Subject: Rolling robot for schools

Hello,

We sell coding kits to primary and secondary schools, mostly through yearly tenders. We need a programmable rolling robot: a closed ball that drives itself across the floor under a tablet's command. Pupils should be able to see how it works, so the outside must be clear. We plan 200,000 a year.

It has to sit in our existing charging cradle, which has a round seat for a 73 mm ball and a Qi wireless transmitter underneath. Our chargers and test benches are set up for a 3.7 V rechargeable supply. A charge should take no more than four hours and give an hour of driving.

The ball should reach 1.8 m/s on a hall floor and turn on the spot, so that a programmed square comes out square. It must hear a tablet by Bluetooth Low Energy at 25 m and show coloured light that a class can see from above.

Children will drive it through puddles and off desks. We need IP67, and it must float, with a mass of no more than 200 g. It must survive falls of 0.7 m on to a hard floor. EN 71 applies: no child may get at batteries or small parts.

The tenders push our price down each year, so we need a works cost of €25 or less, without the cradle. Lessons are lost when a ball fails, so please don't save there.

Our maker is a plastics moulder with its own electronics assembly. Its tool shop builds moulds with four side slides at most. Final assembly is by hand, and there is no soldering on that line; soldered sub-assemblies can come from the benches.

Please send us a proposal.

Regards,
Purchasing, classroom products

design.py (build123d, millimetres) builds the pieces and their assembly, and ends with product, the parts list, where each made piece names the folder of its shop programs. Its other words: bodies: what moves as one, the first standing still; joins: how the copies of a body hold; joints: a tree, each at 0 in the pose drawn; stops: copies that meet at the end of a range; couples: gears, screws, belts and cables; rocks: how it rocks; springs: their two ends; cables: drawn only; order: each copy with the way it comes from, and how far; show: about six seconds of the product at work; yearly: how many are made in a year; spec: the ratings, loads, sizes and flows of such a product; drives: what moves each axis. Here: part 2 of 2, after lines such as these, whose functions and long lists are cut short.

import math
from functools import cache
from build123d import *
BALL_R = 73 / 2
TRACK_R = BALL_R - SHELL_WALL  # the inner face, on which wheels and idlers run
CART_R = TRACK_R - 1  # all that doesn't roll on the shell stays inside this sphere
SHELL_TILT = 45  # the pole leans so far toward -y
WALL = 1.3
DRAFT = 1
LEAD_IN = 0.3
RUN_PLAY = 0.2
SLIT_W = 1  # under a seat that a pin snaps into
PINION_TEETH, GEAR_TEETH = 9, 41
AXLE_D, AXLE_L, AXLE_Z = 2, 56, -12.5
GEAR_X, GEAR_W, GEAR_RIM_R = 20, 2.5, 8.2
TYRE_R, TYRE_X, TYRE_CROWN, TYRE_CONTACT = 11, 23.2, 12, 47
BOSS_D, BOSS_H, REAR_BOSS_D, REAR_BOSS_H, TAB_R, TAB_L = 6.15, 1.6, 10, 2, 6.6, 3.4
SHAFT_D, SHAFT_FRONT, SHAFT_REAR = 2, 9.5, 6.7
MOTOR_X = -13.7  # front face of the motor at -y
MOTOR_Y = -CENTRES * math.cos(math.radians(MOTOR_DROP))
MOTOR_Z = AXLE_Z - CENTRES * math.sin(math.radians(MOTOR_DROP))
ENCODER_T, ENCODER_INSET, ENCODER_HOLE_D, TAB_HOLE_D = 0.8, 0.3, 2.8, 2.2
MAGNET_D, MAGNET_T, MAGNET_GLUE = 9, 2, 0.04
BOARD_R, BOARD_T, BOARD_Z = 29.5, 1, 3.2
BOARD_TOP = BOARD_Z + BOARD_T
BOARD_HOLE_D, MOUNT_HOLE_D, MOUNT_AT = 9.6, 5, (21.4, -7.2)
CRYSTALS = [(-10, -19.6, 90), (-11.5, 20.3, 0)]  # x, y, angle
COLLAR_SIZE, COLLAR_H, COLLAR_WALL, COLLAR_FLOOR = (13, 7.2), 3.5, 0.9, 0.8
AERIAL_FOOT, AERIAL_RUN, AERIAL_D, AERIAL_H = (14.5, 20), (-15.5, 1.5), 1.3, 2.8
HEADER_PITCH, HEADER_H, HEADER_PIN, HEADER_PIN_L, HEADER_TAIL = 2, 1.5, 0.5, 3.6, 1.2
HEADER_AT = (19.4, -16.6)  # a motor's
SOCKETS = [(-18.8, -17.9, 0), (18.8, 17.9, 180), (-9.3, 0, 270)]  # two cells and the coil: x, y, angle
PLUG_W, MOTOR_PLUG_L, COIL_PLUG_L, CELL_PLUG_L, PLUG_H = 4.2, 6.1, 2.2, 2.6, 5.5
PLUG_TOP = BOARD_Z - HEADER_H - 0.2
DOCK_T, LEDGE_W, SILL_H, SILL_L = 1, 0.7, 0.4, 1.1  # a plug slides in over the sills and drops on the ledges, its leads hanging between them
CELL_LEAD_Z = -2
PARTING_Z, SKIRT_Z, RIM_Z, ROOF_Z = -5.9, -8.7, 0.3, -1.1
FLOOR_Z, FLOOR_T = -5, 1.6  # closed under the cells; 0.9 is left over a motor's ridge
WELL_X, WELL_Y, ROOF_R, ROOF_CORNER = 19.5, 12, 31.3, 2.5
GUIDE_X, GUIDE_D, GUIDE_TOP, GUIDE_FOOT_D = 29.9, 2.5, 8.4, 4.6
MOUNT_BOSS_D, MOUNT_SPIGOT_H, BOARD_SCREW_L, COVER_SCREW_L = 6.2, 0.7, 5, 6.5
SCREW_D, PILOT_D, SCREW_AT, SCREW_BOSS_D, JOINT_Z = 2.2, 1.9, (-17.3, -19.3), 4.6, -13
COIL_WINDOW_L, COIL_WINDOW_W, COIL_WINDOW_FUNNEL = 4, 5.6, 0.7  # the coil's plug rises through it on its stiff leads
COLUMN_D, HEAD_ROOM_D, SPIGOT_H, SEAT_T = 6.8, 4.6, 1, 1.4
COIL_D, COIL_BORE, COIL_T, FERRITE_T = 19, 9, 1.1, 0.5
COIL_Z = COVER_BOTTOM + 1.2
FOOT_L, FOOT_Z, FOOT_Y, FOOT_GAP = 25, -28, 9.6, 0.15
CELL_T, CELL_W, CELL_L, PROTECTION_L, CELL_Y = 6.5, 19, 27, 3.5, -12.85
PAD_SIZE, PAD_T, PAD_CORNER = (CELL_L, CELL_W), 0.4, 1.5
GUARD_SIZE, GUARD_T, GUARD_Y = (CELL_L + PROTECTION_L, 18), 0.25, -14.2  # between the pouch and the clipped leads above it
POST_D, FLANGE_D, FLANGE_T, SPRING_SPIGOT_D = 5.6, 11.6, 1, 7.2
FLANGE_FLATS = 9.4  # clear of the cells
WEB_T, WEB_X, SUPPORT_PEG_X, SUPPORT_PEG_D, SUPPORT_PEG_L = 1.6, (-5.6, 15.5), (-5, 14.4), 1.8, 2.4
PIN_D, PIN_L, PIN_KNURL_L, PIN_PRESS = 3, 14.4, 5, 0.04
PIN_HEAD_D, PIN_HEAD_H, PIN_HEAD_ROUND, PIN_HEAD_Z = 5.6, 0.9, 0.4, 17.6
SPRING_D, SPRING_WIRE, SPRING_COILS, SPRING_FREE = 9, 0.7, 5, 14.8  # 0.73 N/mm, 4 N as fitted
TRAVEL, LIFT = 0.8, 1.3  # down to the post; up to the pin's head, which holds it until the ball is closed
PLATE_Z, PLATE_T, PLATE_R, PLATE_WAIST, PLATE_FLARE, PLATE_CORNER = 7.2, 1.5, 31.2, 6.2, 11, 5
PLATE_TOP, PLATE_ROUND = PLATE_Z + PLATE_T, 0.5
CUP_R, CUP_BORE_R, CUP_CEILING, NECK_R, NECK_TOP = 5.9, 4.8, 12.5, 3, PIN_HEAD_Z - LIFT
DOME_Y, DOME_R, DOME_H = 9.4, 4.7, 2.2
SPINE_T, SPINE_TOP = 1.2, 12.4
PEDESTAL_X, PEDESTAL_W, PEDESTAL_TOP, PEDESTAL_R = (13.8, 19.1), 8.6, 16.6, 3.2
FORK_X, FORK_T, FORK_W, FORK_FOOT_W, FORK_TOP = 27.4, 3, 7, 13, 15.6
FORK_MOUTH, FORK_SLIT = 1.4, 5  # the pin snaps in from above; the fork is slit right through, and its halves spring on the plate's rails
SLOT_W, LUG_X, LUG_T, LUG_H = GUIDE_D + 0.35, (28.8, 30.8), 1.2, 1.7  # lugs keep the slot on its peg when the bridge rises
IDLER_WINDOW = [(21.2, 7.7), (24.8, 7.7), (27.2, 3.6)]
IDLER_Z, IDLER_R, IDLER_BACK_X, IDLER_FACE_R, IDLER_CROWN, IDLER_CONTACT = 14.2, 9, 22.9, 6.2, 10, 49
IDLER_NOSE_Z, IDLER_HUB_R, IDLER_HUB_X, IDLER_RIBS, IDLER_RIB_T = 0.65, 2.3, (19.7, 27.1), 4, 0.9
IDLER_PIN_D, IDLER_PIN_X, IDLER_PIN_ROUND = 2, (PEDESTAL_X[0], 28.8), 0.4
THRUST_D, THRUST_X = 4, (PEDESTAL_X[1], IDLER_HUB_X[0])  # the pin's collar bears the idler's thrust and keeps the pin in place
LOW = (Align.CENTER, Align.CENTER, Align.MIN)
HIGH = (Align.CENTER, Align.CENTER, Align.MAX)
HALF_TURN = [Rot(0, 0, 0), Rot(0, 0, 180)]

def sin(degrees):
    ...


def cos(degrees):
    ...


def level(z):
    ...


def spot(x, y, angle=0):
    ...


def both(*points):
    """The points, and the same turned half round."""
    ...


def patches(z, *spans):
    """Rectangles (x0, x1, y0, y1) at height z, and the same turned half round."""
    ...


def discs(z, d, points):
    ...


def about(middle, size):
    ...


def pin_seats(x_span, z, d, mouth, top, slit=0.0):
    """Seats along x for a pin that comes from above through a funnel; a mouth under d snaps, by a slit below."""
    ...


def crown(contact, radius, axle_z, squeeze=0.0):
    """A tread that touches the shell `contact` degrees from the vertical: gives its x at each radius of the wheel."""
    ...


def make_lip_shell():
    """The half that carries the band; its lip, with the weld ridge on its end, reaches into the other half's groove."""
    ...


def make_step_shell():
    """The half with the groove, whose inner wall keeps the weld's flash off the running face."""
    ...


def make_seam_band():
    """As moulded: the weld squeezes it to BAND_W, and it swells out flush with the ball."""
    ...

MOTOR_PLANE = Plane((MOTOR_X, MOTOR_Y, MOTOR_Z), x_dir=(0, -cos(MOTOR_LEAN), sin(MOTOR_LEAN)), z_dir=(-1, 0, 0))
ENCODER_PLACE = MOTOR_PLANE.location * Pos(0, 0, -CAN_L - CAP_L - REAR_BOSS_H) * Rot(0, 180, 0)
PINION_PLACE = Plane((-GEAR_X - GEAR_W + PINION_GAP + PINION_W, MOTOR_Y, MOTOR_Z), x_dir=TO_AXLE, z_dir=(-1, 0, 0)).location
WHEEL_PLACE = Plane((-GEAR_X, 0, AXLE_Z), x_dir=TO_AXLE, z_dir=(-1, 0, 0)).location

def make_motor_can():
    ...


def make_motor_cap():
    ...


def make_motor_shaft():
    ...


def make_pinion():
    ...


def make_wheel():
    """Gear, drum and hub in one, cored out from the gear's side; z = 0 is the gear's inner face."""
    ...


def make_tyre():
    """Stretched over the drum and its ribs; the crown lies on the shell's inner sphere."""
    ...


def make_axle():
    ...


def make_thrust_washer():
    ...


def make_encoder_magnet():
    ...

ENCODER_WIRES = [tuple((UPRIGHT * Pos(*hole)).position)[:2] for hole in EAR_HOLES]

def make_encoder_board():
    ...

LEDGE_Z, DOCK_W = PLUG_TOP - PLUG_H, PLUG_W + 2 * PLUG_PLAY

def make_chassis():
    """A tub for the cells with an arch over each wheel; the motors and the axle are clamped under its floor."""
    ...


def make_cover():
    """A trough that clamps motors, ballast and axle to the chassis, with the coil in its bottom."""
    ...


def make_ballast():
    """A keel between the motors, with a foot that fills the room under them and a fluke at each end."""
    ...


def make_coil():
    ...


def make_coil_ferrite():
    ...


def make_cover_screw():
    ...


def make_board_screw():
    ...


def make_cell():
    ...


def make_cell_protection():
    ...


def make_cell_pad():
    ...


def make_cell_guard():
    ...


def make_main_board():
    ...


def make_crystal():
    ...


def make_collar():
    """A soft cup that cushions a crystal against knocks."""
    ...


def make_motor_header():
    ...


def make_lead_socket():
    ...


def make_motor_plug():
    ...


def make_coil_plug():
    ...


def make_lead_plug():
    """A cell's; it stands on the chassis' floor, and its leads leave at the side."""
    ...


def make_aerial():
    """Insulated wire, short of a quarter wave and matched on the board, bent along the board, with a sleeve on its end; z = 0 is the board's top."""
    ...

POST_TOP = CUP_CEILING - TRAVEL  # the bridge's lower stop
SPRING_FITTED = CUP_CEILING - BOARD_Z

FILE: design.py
@cache
def make_centre_support():
    """Parts the cells, bears the board's middle, seats the spring and holds the centre pin."""
    under = BOARD_Z - FLANGE_T
    with BuildPart() as support:
        with BuildSketch(level(under)):
            Circle(FLANGE_D / 2)
            Rectangle(FLANGE_D, FLANGE_FLATS, mode=Mode.INTERSECT)
        extrude(amount=FLANGE_T)
        extrude(discs(BOARD_Z, SPRING_SPIGOT_D, [(0, 0)]), 1, taper=15)
        extrude(discs(BOARD_Z, POST_D, [(0, 0)]), POST_TOP - BOARD_Z, taper=DRAFT)
        with BuildSketch(level(under)):
            Circle(POST_D / 2)
        extrude(amount=FLOOR_Z - under, taper=DRAFT)
        with BuildSketch(level(under)):
            with Locations((sum(WEB_X) / 2, 0)):
                Rectangle(WEB_X[1] - WEB_X[0], WEB_T)
        extrude(amount=FLOOR_Z - under, taper=DRAFT)
        pegs = [(x, 0) for x in SUPPORT_PEG_X]
        extrude(discs(under, SUPPORT_PEG_D + 1.2, pegs), FLOOR_Z - under, taper=DRAFT)
        extrude(discs(FLOOR_Z, SUPPORT_PEG_D, pegs), -SUPPORT_PEG_L)
        chamfer(support.edges().group_by(Axis.Z)[0], LEAD_IN)
        extrude(discs(POST_TOP, PIN_D - PIN_PRESS, [(0, 0)]), PIN_HEAD_Z - PIN_L - POST_TOP, mode=Mode.SUBTRACT)
        extrude(discs(under, PIN_D - PIN_PRESS, [(0, 0)]), FLOOR_Z - under, taper=-DRAFT, mode=Mode.SUBTRACT)
        chamfer(support.faces().sort_by(Axis.Z)[-1].inner_wires()[0].edges(), LEAD_IN)
    return support.part


def make_centre_pin():
    with BuildPart() as pin:
        Cylinder(PIN_HEAD_D / 2, PIN_HEAD_H, align=LOW)
        fillet(pin.edges().group_by(Axis.Z)[-1], PIN_HEAD_ROUND)
        Cylinder(PIN_D / 2, PIN_L, align=HIGH)
        chamfer(pin.edges().group_by(Axis.Z)[0], LEAD_IN)
    return pin.part


def make_spring():
    with BuildPart() as spring:
        Cylinder(SPRING_D / 2, SPRING_FITTED, align=LOW)
        Cylinder(SPRING_D / 2 - SPRING_WIRE, SPRING_FITTED, align=LOW, mode=Mode.SUBTRACT)
    return spring.part


def domes(radius, base, height):
    with BuildPart() as dome:
        with BuildSketch(Plane.XZ):
            with BuildLine():
                RadiusArc((0, base + height), (radius, base), (radius**2 + height**2) / (2 * height))
                Polyline((radius, base), (0, base), (0, base + height))
            make_face()
        revolve(axis=Axis.Z)
    return [Pos(x, y) * dome.part for x, y in both((0, DOME_Y))]


def pedestals(inset):
    """The round-topped seats of the idler pins; with an inset, the room inside them."""
    base, top, width = PLATE_Z, PEDESTAL_TOP - inset, PEDESTAL_W - 2 * inset
    with BuildPart() as body:
        with BuildSketch(Plane.YZ) as arch:
            with Locations((0, base)):
                Trapezoid(width, top - base, 85, align=(Align.CENTER, Align.MIN))
            fillet(arch.vertices().group_by(Axis.Y)[-1], PEDESTAL_R - inset)
        extrude(amount=BALL_R, both=True)
        extrude(patches(base, (PEDESTAL_X[0] + inset, PEDESTAL_X[1] - inset, *about(0, 2 * PEDESTAL_W))), top - base + 1, taper=DRAFT / 2, mode=Mode.INTERSECT)
    return body.part


def fork_seats(reach):
    return pin_seats((FORK_X, reach), IDLER_Z, IDLER_PIN_D, FORK_MOUTH, FORK_TOP, FORK_SLIT)


@cache
def bridge_hollows():
    """What the core leaves free under the cup, the domes and the pedestals, and round the guide pegs up to the forks' slits."""
    with BuildPart() as hollows:
        extrude(discs(PLATE_Z, 2 * CUP_BORE_R, [(0, 0)]), CUP_CEILING - PLATE_Z, taper=DRAFT)
        add(domes(DOME_R - WALL - 0.1, PLATE_Z, DOME_H))
        add(pedestals(WALL))
        with BuildSketch(level(PLATE_Z)):
            with Locations(both((GUIDE_X + 2, 0))):
                SlotCenterToCenter(4, SLOT_W)
            with Locations(both((FORK_X + 0.5, 0))):
                Rectangle(2, SLIT_W + 0.1)
        extrude(amount=GUIDE_TOP + TRAVEL + 0.1 - PLATE_Z)  # in a knock the bridge's ends land on the pegs
    return hollows.part


@cache
def make_bridge():
    """One clear moulding that carries both idlers and spreads the light of the LEDs."""
    end_y, foot = PLATE_WAIST + BALL_R * math.tan(math.radians(PLATE_FLARE)), PLATE_TOP - PLATE_ROUND
    with BuildPart() as forks:
        with BuildSketch(Plane.YZ) as face:
            side = [(FORK_FOOT_W / 2, foot), (FORK_FOOT_W / 2, PLATE_TOP), (FORK_W / 2 + 0.3, PLATE_TOP + 2), (FORK_W / 2, FORK_TOP)]
            Polygon(*side, *((-y, z) for y, z in side[::-1]), align=None)
            fillet(face.vertices().filter_by(lambda v: v.Y > PLATE_TOP + 1), 1.5)
        extrude(amount=BALL_R, both=True)
        extrude(patches(foot, (FORK_X, FORK_X + FORK_T, *about(0, 2 * FORK_FOOT_W))), FORK_TOP, taper=DRAFT / 2, mode=Mode.INTERSECT)
        Sphere(CART_R, rotation=(0, 0, 90), mode=Mode.INTERSECT)
    with BuildPart() as bridge:
        with BuildSketch(level(PLATE_Z)) as plate:
            Polygon(*both((0, PLATE_WAIST), (-BALL_R, end_y), (-BALL_R, -end_y)), align=None)
            Circle(PLATE_R, mode=Mode.INTERSECT)
            fillet(plate.vertices().filter_by(lambda v: abs(v.X) > PEDESTAL_X[1] and abs(v.Y) > 1), PLATE_CORNER)
            with Locations(both((0, DOME_Y))):
                Circle(DOME_R)
            fillet(plate.vertices().filter_by(lambda v: 1 < abs(v.X) < DOME_R - 0.1), 1.5)
            for side in (1, -1):
                Polygon(*[(side * x, side * y) for x, y in [(x, -y) for x, y in IDLER_WINDOW] + IDLER_WINDOW[::-1]], align=None, mode=Mode.SUBTRACT)
        extrude(amount=PLATE_T)
        fillet(bridge.faces().sort_by(Axis.Z)[-1].outer_wire().edges(), PLATE_ROUND)
        # spring cup and its neck
        with BuildSketch(Plane.XZ) as cup:
            Polygon((0, foot), (CUP_R + 0.1, foot), (CUP_R, CUP_CEILING + WALL), (NECK_R + 0.06, CUP_CEILING + WALL), (NECK_R, NECK_TOP), (0, NECK_TOP), align=None)
            fillet(cup.vertices().filter_by(lambda v: v.X > CUP_R - 0.1 and v.Y > CUP_CEILING), 1)
            fillet(cup.vertices().filter_by(lambda v: 0.1 < v.X < NECK_R + 0.1), 0.4)
        revolve(axis=Axis.Z)
        add(domes(DOME_R - PLATE_ROUND - 0.05, PLATE_TOP, DOME_H))
        add(pedestals(0))
        extrude(patches(PLATE_TOP, (CUP_BORE_R + 0.3, PEDESTAL_X[0] + 0.5, *about(0, SPINE_T + 0.1))), SPINE_TOP - PLATE_TOP, taper=DRAFT)
        add(forks.part)
        extrude(patches(PLATE_Z, (*LUG_X, SLOT_W / 2, SLOT_W / 2 + LUG_T), (*LUG_X, -SLOT_W / 2 - LUG_T, -SLOT_W / 2)), -LUG_H)
        add(bridge_hollows(), mode=Mode.SUBTRACT)
        # bore for the centre pin; open seats for the idler pins, which the shell presses into them
        extrude(discs(CUP_CEILING, PIN_D + RUN_PLAY, [(0, 0)]), NECK_TOP - CUP_CEILING, mode=Mode.SUBTRACT)
        chamfer(bridge.edges(Select.LAST).filter_by(GeomType.CIRCLE).sort_by(Axis.Z)[-1], LEAD_IN)
        add(pin_seats(PEDESTAL_X, IDLER_Z, IDLER_PIN_D, IDLER_PIN_D, PEDESTAL_TOP), mode=Mode.SUBTRACT)
        add(fork_seats(BALL_R), mode=Mode.SUBTRACT)
    return bridge.part


@cache
def make_idler():
    """A hollow mushroom; z = 0 is the back of its rim."""
    x_at = crown(IDLER_CONTACT, IDLER_CROWN, IDLER_Z)
    tread = [(r, x_at(r) - IDLER_BACK_X) for r in (IDLER_R - 0.25, (IDLER_R + IDLER_FACE_R) / 2, IDLER_FACE_R)]
    face, bore = tread[-1][1], (IDLER_PIN_D + RUN_PLAY) / 2
    inner, outer = (x - IDLER_BACK_X for x in IDLER_HUB_X)
    with BuildPart() as idler:
        with BuildSketch(Plane.XZ):
            with BuildLine():
                ThreePointArc((IDLER_R - 0.5, 0), (IDLER_R, IDLER_NOSE_Z), tread[0])
                ThreePointArc(*tread)
                Polyline(tread[-1], (IDLER_HUB_R, face), (IDLER_HUB_R, outer), (bore, outer), (bore, inner + LEAD_IN), (bore + LEAD_IN, inner), (IDLER_HUB_R - 0.1, inner),
                         (IDLER_HUB_R, face - WALL), (IDLER_FACE_R - 0.5, face - WALL), (IDLER_R - 1.4, 0.6), (IDLER_R - 1.3, 0), (IDLER_R - 0.5, 0))
            make_face()
        revolve(axis=Axis.Z)
        for k in range(IDLER_RIBS):
            with BuildSketch(Plane.XZ.rotated((0, 0, 360 * k / IDLER_RIBS))):
                Polygon((IDLER_HUB_R - 0.5, inner + 0.8), (IDLER_R - 1, 0.5), (IDLER_FACE_R, face - 0.7), (IDLER_HUB_R - 0.5, face - 0.7), align=None)
            extrude(amount=IDLER_RIB_T / 2, both=True)
    return idler.part


def make_idler_pin():
    """z runs outward, from the middle of the cart."""
    with BuildPart() as pin:
        extrude(discs(IDLER_PIN_X[0], IDLER_PIN_D, [(0, 0)]), IDLER_PIN_X[1] - IDLER_PIN_X[0])
        fillet(pin.edges().filter_by(GeomType.CIRCLE), IDLER_PIN_ROUND)
        extrude(discs(THRUST_X[0], THRUST_D, [(0, 0)]), THRUST_X[1] - THRUST_X[0])
    return pin.part


# ---------------------------------------------------------------- assembly

CENTRE = Pos(0, 0, BALL_R)
SIDES = [CENTRE * turn for turn in HALF_TURN]  # copy 1 and copy 2 of all that comes in pairs
SHELL_PLACE = CENTRE * Rot(SHELL_TILT, 0, 0)
UNDER_BOARD, ON_BOARD, UNDER_HEADER = (Pos(0, 0, z) for z in (BOARD_Z, BOARD_TOP, PLUG_TOP))
CELL_PLACE = Pos(0, CELL_Y, FLOOR_Z + PAD_T)
OUTWARD = Rot(0, -90, 0)

if __name__ == "__main__":
    wheel, tyre, pinion, idler = make_wheel(), make_tyre(), make_pinion(), make_idler()
    assembly = Compound(children=[
        CENTRE * make_chassis(),  # Chassis-1
        CENTRE * make_cover(),  # Cover-1
        CENTRE * make_ballast(),  # Ballast-1
        CENTRE * Pos(0, 0, COIL_Z) * make_coil(),  # Coil-1
        CENTRE * Pos(0, 0, COIL_Z) * make_coil_ferrite(),  # Coil ferrite-1
        *[side * Pos(*SCREW_AT, JOINT_Z - SEAT_T) * Rot(180, 0, 0) * make_cover_screw() for side in SIDES],  # Cover screw
        *[side * MOTOR_PLANE.location * make_motor_can() for side in SIDES],  # Motor can
        *[side * MOTOR_PLANE.location * make_motor_cap() for side in SIDES],  # Motor cap
        *[side * MOTOR_PLANE.location * make_motor_shaft() for side in SIDES],  # Motor shaft
        *[side * PINION_PLACE * pinion for side in SIDES],  # Pinion
        *[side * ENCODER_PLACE * make_encoder_board() for side in SIDES],  # Encoder board
        *[side * ENCODER_PLACE * Pos(0, 0, SHAFT_REAR - REAR_BOSS_H - MAGNET_T) * make_encoder_magnet() for side in SIDES],  # Encoder magnet
        CENTRE * Pos(AXLE_L / 2, 0, AXLE_Z) * OUTWARD * make_axle(),  # Axle-1
        *[side * Pos(-WELL_X, 0, AXLE_Z) * OUTWARD * make_thrust_washer() for side in SIDES],  # Thrust washer
        *[side * WHEEL_PLACE * wheel for side in SIDES],  # Wheel
        *[side * WHEEL_PLACE * Pos(0, 0, TYRE_X - GEAR_X) * tyre for side in SIDES],  # Tyre
        *[side * CELL_PLACE * Pos(PROTECTION_L / 2, 0, -PAD_T) * make_cell_pad() for side in SIDES],  # Cell pad
        *[side * CELL_PLACE * make_cell() for side in SIDES],  # Cell
        *[side * CELL_PLACE * make_cell_protection() for side in SIDES],  # Cell protection
        *[side * Pos(0, GUARD_Y, FLOOR_Z + PAD_T + CELL_T) * make_cell_guard() for side in SIDES],  # Cell guard
        CENTRE * make_centre_support(),  # Centre support-1
        CENTRE * UNDER_BOARD * make_main_board(),  # Main board-1
        *[side * ON_BOARD * Pos(*MOUNT_AT) * make_board_screw() for side in SIDES],  # Board screw
        *[CENTRE * ON_BOARD * spot(*p) * make_collar() for p in CRYSTALS],  # Collar
        *[CENTRE * ON_BOARD * spot(*p) * Pos(0, 0, COLLAR_FLOOR) * make_crystal() for p in CRYSTALS],  # Crystal
        *[side * UNDER_BOARD * Pos(*HEADER_AT) * make_motor_header() for side in SIDES],  # Motor header
        *[side * UNDER_HEADER * Pos(*HEADER_AT) * make_motor_plug() for side in SIDES],  # Motor plug
        *[CENTRE * UNDER_BOARD * spot(*p) * make_lead_socket() for p in SOCKETS],  # Lead socket
        *[CENTRE * UNDER_HEADER * spot(*p) * make_lead_plug() for p in SOCKETS[:2]],  # Lead plug
        CENTRE * UNDER_HEADER * spot(*SOCKETS[2]) * make_coil_plug(),  # Coil plug-1
        CENTRE * ON_BOARD * spot(*AERIAL_FOOT, math.degrees(math.atan2(*AERIAL_RUN[::-1]))) * make_aerial(),  # Aerial-1
        CENTRE * UNDER_BOARD * make_spring(),  # Spring-1
        CENTRE * make_bridge(),  # Bridge-1
        CENTRE * Pos(0, 0, PIN_HEAD_Z) * make_centre_pin(),  # Centre pin-1
        *[side * Pos(-IDLER_BACK_X, 0, IDLER_Z) * OUTWARD * idler for side in SIDES],  # Idler
        *[side * Pos(0, 0, IDLER_Z) * OUTWARD * make_idler_pin() for side in SIDES],  # Idler pin
        SHELL_PLACE * make_lip_shell(),  # Lip shell-1
        SHELL_PLACE * make_seam_band(),  # Seam band-1
        SHELL_PLACE * Rot(180, 0, 0) * make_step_shell(),  # Step shell-1
    ])


def at(x, y, z, side=1):
    """A place on the cart, from the floor; side -1 is the same place turned half round."""
    return [side * x, side * y, z + BALL_R]


def lead(d, colour, side, *way):
    """An insulated wire on the cart, through (place, direction) pairs."""
    return {"d": d, "finish": f"{colour} pvc", "through": [["cart", at(*p, side), [side * v[0], side * v[1], v[2]]] for p, v in way]}


def motor_leads(side):
    """Motor +, motor -, Hall A, Hall B, ground and 3.3 V, from an encoder board's ear to its plug. They let the plug into its dock, and are too short to reach magnet, gear or shell."""
    pins = [(HEADER_AT[0] + i * HEADER_PITCH / 2, HEADER_AT[1] + j * HEADER_PITCH, rise) for j in (1, 0, -1) for i, rise in ((1, 0.9), (-1, 0.25))]
    holes = [tuple((ENCODER_PLACE * Pos(u, v, ENCODER_T)).position) for u, v in ENCODER_WIRES]
    colours = ["red", "black", "yellow", "white", "grey", "orange"]
    return [lead(0.6, colour, side, (hole, (1, 0, -0.7)), ((x - 1.6, y - 1.5, SKIRT_Z - 0.4), (1, 0.55, rise)), ((x, y, LEDGE_Z), (0, 0, 1)))
            for hole, (x, y, rise), colour in zip(holes, pins, colours)]


def cell_leads(side):
    """26 AWG, along the lane between the cell and the wheel arch, into the side of the plug."""
    x, y, _ = SOCKETS[0]
    end_x, face = -(CELL_L + PROTECTION_L) / 2, y + CELL_PLUG_L / 2
    return [lead(0.8, colour, side, ((end_x, start, CELL_LEAD_Z), (-1, -1.2, 0)), ((lane, start - 3 * (end_x - lane), CELL_LEAD_Z), (0, -1, 0)),
                 ((lane, face + 4.4, CELL_LEAD_Z), (0, -1, 0)), ((x + pin * HEADER_PITCH / 2, face, CELL_LEAD_Z), (slant, -1, 0)))
            for colour, pin, lane, start, slant in (("red", 1, -16.3, -8.3, 0), ("black", -1, -17.2, -5.6, -0.6))]


def coil_leads():
    """Out of the ballast's tunnel, up between its fluke and a motor's nose, and over the axle to the plug."""
    x, y, _ = SOCKETS[2]
    return [lead(0.5, "copper", 1, ((-COIL_D / 2 + 0.3, v, COIL_Z + COIL_T), (-1, 0, 0.8)), ((-12.4, v, FOOT_Z + 0.7), (-1, 0, 0.3)), ((-14.2, v - 0.2, -24), (0, 0, 1)),
                 ((-14.2, v - 0.2, AXLE_Z), (0, 0, 1)), ((-11.8, (u + v) / 2 + 0.6, -8.6), (1, 0.3, 0.5)), ((x, u, LEDGE_Z), (0, 0, 1)))
            for v, u in ((-2.2, y + HEADER_PITCH / 2), (-2.7, y - HEADER_PITCH / 2))]


def moulded(folder, material, finish):
    return {"folder": folder, "material": material, "finish": finish}


def bought(name, material, finish, grams):
    return {"bought": name, "material": material, "finish": finish, "grams": grams}


def forming_thread(length):
    return [{"male": True, "d": SCREW_D, "pitch": -0.8, "from": [0, 0, 0], "to": [0, 0, -length]}]


MOTOR = "small brushed DC motor 130 with knurled front shaft and rear shaft, 3.7 V, 7000 rpm, stall 4.2 mN m at 0.9 A"
CELL = "lithium polymer pouch cell 651930, 3.7 V, 350 mAh, 2 A, with protection board and leads"
COIL = "wireless charging receiver coil 19 mm on ferrite, 12 uH, with leads"
SCREW = f"thread-forming screw for plastics {SCREW_D}"
RATIO = GEAR_TEETH / PINION_TEETH
CLEAR, BLUE = "clear", "#0a9fd8 plastic"
DRIVES = [("left", 1, 1), ("right", 2, -1)]  # name, copy, side
X, UP, DOWN = [1, 0, 0], [0, 0, 1], [0, 0, -1]
CART_SINGLES = ["Chassis", "Cover", "Ballast", "Coil", "Coil ferrite", "Axle", "Centre support", "Main board", "Aerial", "Spring", "Centre pin", "Coil plug"]
CART_PAIRS = ["Cover screw", "Motor can", "Motor cap", "Encoder board", "Cell pad", "Cell", "Cell protection", "Board screw", "Collar", "Crystal",
              "Motor header", "Motor plug", "Lead socket", "Lead plug", "Cell guard", "Thrust washer"]
POLE = [0, -sin(SHELL_TILT), cos(SHELL_TILT)]


def motor_steps(n, side):
    nose, rear = [-side, 0, 0], [side, 0, 0]
    return {"group": f"motor {n}", "steps": [
        {"put": [f"Motor can-{n}", f"Motor cap-{n}", f"Motor shaft-{n}"]},
        {"put": [f"Pinion-{n}"], "from": nose, "travel": 10},
        {"put": [f"Encoder board-{n}"], "from": rear, "travel": 10},
        {"put": [f"Encoder magnet-{n}"], "from": rear, "travel": 10}]}


def wheel_steps(n, side):
    return {"group": f"wheel {n}", "steps": [{"put": [f"Wheel-{n}"]}, {"put": [f"Tyre-{n}"], "from": [-side, 0, 0], "travel": 10}]}


def driven(roll, pitch, heading, seconds):
    lean = -roll - pitch
    move = {"rock": -roll, "cart.lean": lean, "cart.turn": heading}
    for part, contact, axle_z in (("wheel", TYRE_CONTACT, AXLE_Z), ("idler", IDLER_CONTACT, IDLER_Z)):
        x, z = TRACK_R * sin(contact), math.copysign(TRACK_R * cos(contact), axle_z)
        move |= {f"{name} {part}": round((lean * z - side * heading * x) / (z - axle_z)) for name, _, side in DRIVES}
    return {"move": move, "seconds": seconds}


product = {
    "name": "Robot ball",
    "yearly": 200000,
    "pieces": {
        "Lip shell": moulded("lip_shell", "PC", CLEAR),
        "Step shell": moulded("step_shell", "PC", CLEAR),
        "Seam band": moulded("seam_band", "TPE", "#0a78b4 plastic"),
        "Chassis": moulded("chassis", "PC", CLEAR),
        "Cover": moulded("cover", "PC", CLEAR),
        "Bridge": moulded("bridge", "PC", CLEAR),
        "Centre support": moulded("centre_support", "ABS", "dark grey plastic"),
        "Idler": moulded("idler", "acetal (POM)", BLUE),
        "Wheel": moulded("wheel", "PA6", "#d2d4d6 plastic"),
        "Tyre": moulded("tyre", "TPE", "#e8e8e6 plastic"),
        "Pinion": moulded("pinion", "acetal (POM)", "dark grey plastic"),
        "Collar": moulded("collar", "silicone", "black rubber"),
        "Ballast": moulded("ballast", "zinc", "zinc"),
        "Centre pin": {"folder": "centre_pin", "material": "cold-heading steel C10C", "finish": "nickel"},
        "Idler pin": {"folder": "idler_pin", "material": "cold-heading steel C10C", "finish": "nickel"},
        "Spring": {"folder": "spring", "material": "stainless steel 304", "finish": "stainless steel"},
        "Cell pad": {"folder": "cell_pad", "material": "foam", "finish": "black foam"},
        "Cell guard": {"folder": "cell_guard", "material": "PC", "finish": "black plastic"},
        "Main board": {"folder": "main_board", "material": "FR4", "finish": "#1e9fe0 solder mask"},
        "Encoder board": {"folder": "encoder_board", "material": "FR4", "finish": "#1e9fe0 solder mask"},
        "Motor can": bought(MOTOR, "steel", "zinc steel", 15.2),
        "Motor cap": bought(MOTOR, "PA6", "black plastic", 1.2),
        "Motor shaft": bought(MOTOR, "steel", "steel", 1),
        "Encoder magnet": bought("ring magnet 9 x 2 x 2, six poles, bonded ferrite", "ferrite", "dark grey plastic", 0.45),
        "Cell": bought(CELL, "foil pouch, lithium polymer", "silver foil", 8.4),
        "Cell protection": bought(CELL, "circuit board under tape", "black tape", 0.6),
        "Coil": bought(COIL, "copper", "copper", 1.6),
        "Coil ferrite": bought(COIL, "ferrite", "dark grey plastic", 0.7),
        "Crystal": bought("quartz crystal HC-49/S, 16 MHz", "steel", "nickel", 0.5),
        "Aerial": bought("wire aerial 2.4 GHz, insulated, with end sleeve", "copper wire, pvc", "black pvc", 0.1),
        "Motor header": bought("pin header 2x3, 2 mm pitch, straight, 2 A", "PA6, brass", "black plastic", 0.15),
        "Motor plug": bought("crimp plug housing 2x3, 2 mm pitch, with polarising rib, 2 A", "PA6, brass", "black plastic", 0.25),
        "Lead socket": bought("pin header 1x2, 2 mm pitch, straight, 3 A", "PA6, brass", "black plastic", 0.05),
        "Lead plug": bought("insulation-displacement plug 1x2, 2 mm pitch, leads at the side, 3 A", "PA6, brass", "dark grey plastic", 0.12),
        "Coil plug": bought("crimp plug housing 1x2, 2 mm pitch, with polarising rib, 2 A", "PA6, brass", "white plastic", 0.1),

        "Axle": bought(f"ground shaft {AXLE_D} h6 x {AXLE_L}, hardened stainless 420", "stainless steel", "stainless steel", 1.4),
        "Thrust washer": {"bought": "ISO7089 M2"},
        "Cover screw": {**bought(f"{SCREW} x {COVER_SCREW_L}, pan head, cross recess", "steel", "zinc steel", 0.3), "threads": forming_thread(COVER_SCREW_L)},
        "Board screw": {**bought(f"{SCREW} x {BOARD_SCREW_L}, washer head, cross recess", "steel", "zinc steel", 0.35), "threads": forming_thread(BOARD_SCREW_L)},
    },
    "bodies": {
        "shell": ["Lip shell-1", "Step shell-1", "Seam band-1"],
        "cart": [*(f"{piece}-1" for piece in CART_SINGLES), *(f"{piece}-{n}" for piece in CART_PAIRS for n in (1, 2)), "Lead socket-3"],
        **{f"{name} wheel": [f"Wheel-{n}", f"Tyre-{n}"] for name, n, _ in DRIVES},
        **{f"{name} rotor": [f"Motor shaft-{n}", f"Pinion-{n}", f"Encoder magnet-{n}"] for name, n, _ in DRIVES},
        "bridge": ["Bridge-1", "Idler pin-1", "Idler pin-2"],
        **{f"{name} idler": [f"Idler-{n}"] for name, n, _ in DRIVES},
    },
    "joins": [
        ["Lip shell-1", "Step shell-1", "weld"],
        ["Cover-1", "Chassis-1", "snap"],
        ["Main board-1", "Chassis-1", "snap"],
        ["Axle-1", "Cover-1", "snap"],
        ["Coil-1", "Cover-1", "glue"],
        ["Centre pin-1", "Centre support-1", "press"],
        ["Aerial-1", "Main board-1", "solder"],
        *[join for n in (1, 2) for join in (
            [f"Tyre-{n}", f"Wheel-{n}", "press"],
            [f"Pinion-{n}", f"Motor shaft-{n}", "press"],
            [f"Encoder magnet-{n}", f"Motor shaft-{n}", "glue"],
            [f"Encoder board-{n}", f"Motor cap-{n}", "solder"],
            [f"Idler pin-{n}", "Bridge-1", "snap"],
            [f"Cell pad-{n}", "Chassis-1", "glue"],
            [f"Cell-{n}", f"Cell pad-{n}", "glue"],
            [f"Cell guard-{n}", f"Cell-{n}", "glue"],
            [f"Cell protection-{n}", f"Cell-{n}", "glue"],  # welded to the cell's tabs and taped by its maker
            [f"Crystal-{n}", "Main board-1", "solder"],
            [f"Motor header-{n}", "Main board-1", "solder"],
            [f"Motor plug-{n}", f"Motor header-{n}", "press"],  # the plugs grip by their sprung contacts, and are shut in between chassis and board
            [f"Lead plug-{n}", f"Lead socket-{n}", "press"])],
        ["Coil plug-1", "Lead socket-3", "press"],
        *[[f"Lead socket-{n}", "Main board-1", "solder"] for n in (1, 2, 3)],
    ],
    "joints": [
        # No ball and socket: two tyres and two idlers, sprung apart, centre the cart in the shell
        {"name": "cart", "type": "ball", "on": "shell", "moves": "cart", "at": at(0, 0, 0), "axis": UP},
        *[{"name": f"{name} wheel", "type": "hinge", "on": "cart", "moves": f"{name} wheel", "at": at(-GEAR_X, 0, AXLE_Z, side), "axis": X} for name, _, side in DRIVES],
        *[{"name": f"{name} rotor", "type": "hinge", "on": "cart", "moves": f"{name} rotor", "at": at(MOTOR_X, MOTOR_Y, MOTOR_Z, side), "axis": X} for name, _, side in DRIVES],
        # The shell ends the bridge's rise here; it has LIFT more for play, wear and a large shell
        {"name": "bridge", "type": "slide", "on": "cart", "moves": "bridge", "at": at(0, 0, CUP_CEILING), "axis": UP, "range": [-TRAVEL, 0]},
        *[{"name": f"{name} idler", "type": "hinge", "on": "bridge", "moves": f"{name} idler", "at": at(-IDLER_BACK_X, 0, IDLER_Z, side), "axis": X} for name, _, side in DRIVES],
    ],
    "stops": [{"joint": "bridge", "at": -TRAVEL, "between": ["Bridge-1", "Centre support-1"]}, {"joint": "bridge", "at": 0, "between": ["Idler-1", "Lip shell-1"]}],
    # The tyres drive the shell by friction under the spring's load: their mean speed rolls it (2.2 to 1), their difference turns the cart.
    "couples": [{"follows": f"{name} rotor", "drive": f"{name} wheel", "ratio": -RATIO, "between": [f"Pinion-{n}", f"Wheel-{n}"]} for name, n, _ in DRIVES],
    "springs": [{"copy": "Spring-1", "from": ["cart", at(0, 0, BOARD_Z)], "to": ["bridge", at(0, 0, CUP_CEILING)]}],
    "drives": [{"joint": f"{name} wheel", "by": [f"Motor can-{n}", f"Motor shaft-{n}"], "rated": 0.0045, "peak": 0.015, "speed": 6700} for name, n, _ in DRIVES],
    "rocks": {"axis": X, "centre": at(0, 0, 0), "range": [-360, 360]},  # the ball rolls without end, and any way
    # Rails. VBAT: both cells in parallel (cell_leads, J1, J2: 3 A contacts behind a 1.5 A fuse each), 3.7 V, 2 A at most, for the H-bridges and the LEDs.
    #   +3V3: regulator U1 from VBAT, 50 mA, for controller, radio, inertial sensor, memories and LED driver.
    #   SENSORS: +3V3 through Q11, 12 mA, for the encoders and the cells' thermistors. It is off in sleep, when the ball takes under 0.1 mA.
    #   RECT: coil (coil_leads, J3) through Qi receiver and charger U4, 5 V, 0.25 A. U4 tells the cradle what it needs, and to stop.
    # Motors: an H-bridge each (Q3 to Q10, 4 A), 0.9 A at stall, by two of the motor_leads (J4 left, J5 right); shorting them is the brake.
    # Encoders: two Hall latches a motor, fed and read by the other four of the motor_leads, to inputs of controller U2.
    # Gyroscope and accelerometer are on the main board, as are the thermistors: one by which U4 stops a hot or cold charge, and one over each cell, read by U2.
    # The sealed ball has no stop button: gate driver U3 brakes both motors during a charge, and when U2 stops or finds a lost link, a stall, or a low or hot cell.
    "cables": [*motor_leads(1), *motor_leads(-1), *cell_leads(1), *cell_leads(-1), *coil_leads()],
    "order": [
        {"put": ["Cover-1"]},
        {"put": ["Coil-1", "Coil ferrite-1"], "from": UP, "travel": 30},
        {"put": ["Ballast-1"], "from": UP, "travel": 28},
        *[step for _, n, side in DRIVES for step in (motor_steps(n, side), {"put": [f"@motor {n}"], "from": UP, "travel": 28})],
        {"put": ["Axle-1"], "from": UP, "travel": 15},  # its ends and the pinions are greased
        *[{"put": [f"Thrust washer-{n}"], "from": [-side, 0, 0], "travel": 12} for _, n, side in DRIVES],
        *[step for _, n, side in DRIVES for step in (wheel_steps(n, side), {"put": [f"@wheel {n}"], "from": [-side, 0, 0], "travel": 12})],
        {"put": ["Chassis-1"], "from": UP, "travel": 25},
        {"put": ["Cover screw-1", "Cover screw-2"], "from": DOWN, "travel": 15},
        # The motors' plugs wait on their leads in the open gates, and the coil's over its window; each is slid into its dock.
        *[{"put": [f"Motor plug-{n}"], "path": [[0, 0, SILL_H + 0.1], [0, -side * (MOTOR_PLUG_L + SILL_L + 0.3), 0]]} for _, n, side in DRIVES],
        {"put": ["Coil plug-1"], "path": [[0, 0, SILL_H + 0.1], [-COIL_WINDOW_L, 0, 0], [0, 0, 4]]},
        {"put": ["Cell pad-1", "Cell pad-2"], "from": UP, "travel": 18},
        *[{"put": [f"Cell-{n}", f"Cell protection-{n}"], "from": UP, "travel": 18} for n in (1, 2)],
        {"put": ["Lead plug-1", "Lead plug-2"], "from": UP, "travel": 15},
        {"put": ["Cell guard-1", "Cell guard-2"], "from": UP, "travel": 12},
        {"put": ["Centre support-1"], "from": UP, "travel": 20},
        {"group": "board", "steps": [
            {"put": ["Main board-1"]},
            {"put": ["Collar-1", "Collar-2"], "from": UP, "travel": 6},
            {"put": ["Crystal-1", "Crystal-2", "Aerial-1"], "from": UP, "travel": 8},
            {"put": ["Motor header-1", "Motor header-2", "Lead socket-1", "Lead socket-2", "Lead socket-3"], "from": DOWN, "travel": 6}]},
        {"put": ["@board"], "from": UP, "travel": 20},
        {"put": ["Board screw-1", "Board screw-2"], "from": UP, "travel": 12},
        {"put": ["Spring-1"], "from": UP, "travel": 15},
        *[{"group": f"idler {n}", "steps": [{"put": [f"Idler pin-{n}"]}, {"put": [f"Idler-{n}"], "from": [-side, 0, 0], "travel": 12}]} for _, n, side in DRIVES],  # greased
        {"group": "bridge", "steps": [{"put": ["Bridge-1"]}, *[{"put": [f"@idler {n}"], "from": UP, "travel": 16} for n in (1, 2)]]},
        {"put": ["@bridge"], "from": UP, "travel": 15},
        {"put": ["Centre pin-1"], "from": UP, "travel": 20},
        {"put": ["Step shell-1"], "from": [-v for v in POLE], "travel": 45},
        {"group": "lid", "steps": [{"put": ["Lip shell-1"]}, {"put": ["Seam band-1"], "from": [-v for v in POLE], "travel": 6}]},
        {"put": ["@lid"], "from": POLE, "travel": 45},
    ],
    "show": [{"light": True, "seconds": 0.4}, driven(0, 0, 360, 1.6), driven(15, 22, 360, 0.4), driven(165, -18, 360, 1.4), driven(165, -22, 360, 0.3),
             driven(10, 18, 360, 1.4), driven(0, 0, 360, 0.5)],
    "spec": {"size": [2 * BALL_R] * 3, "grams": 180, "volts": 3.7, "run_hours": 1, "ip": 67},
}
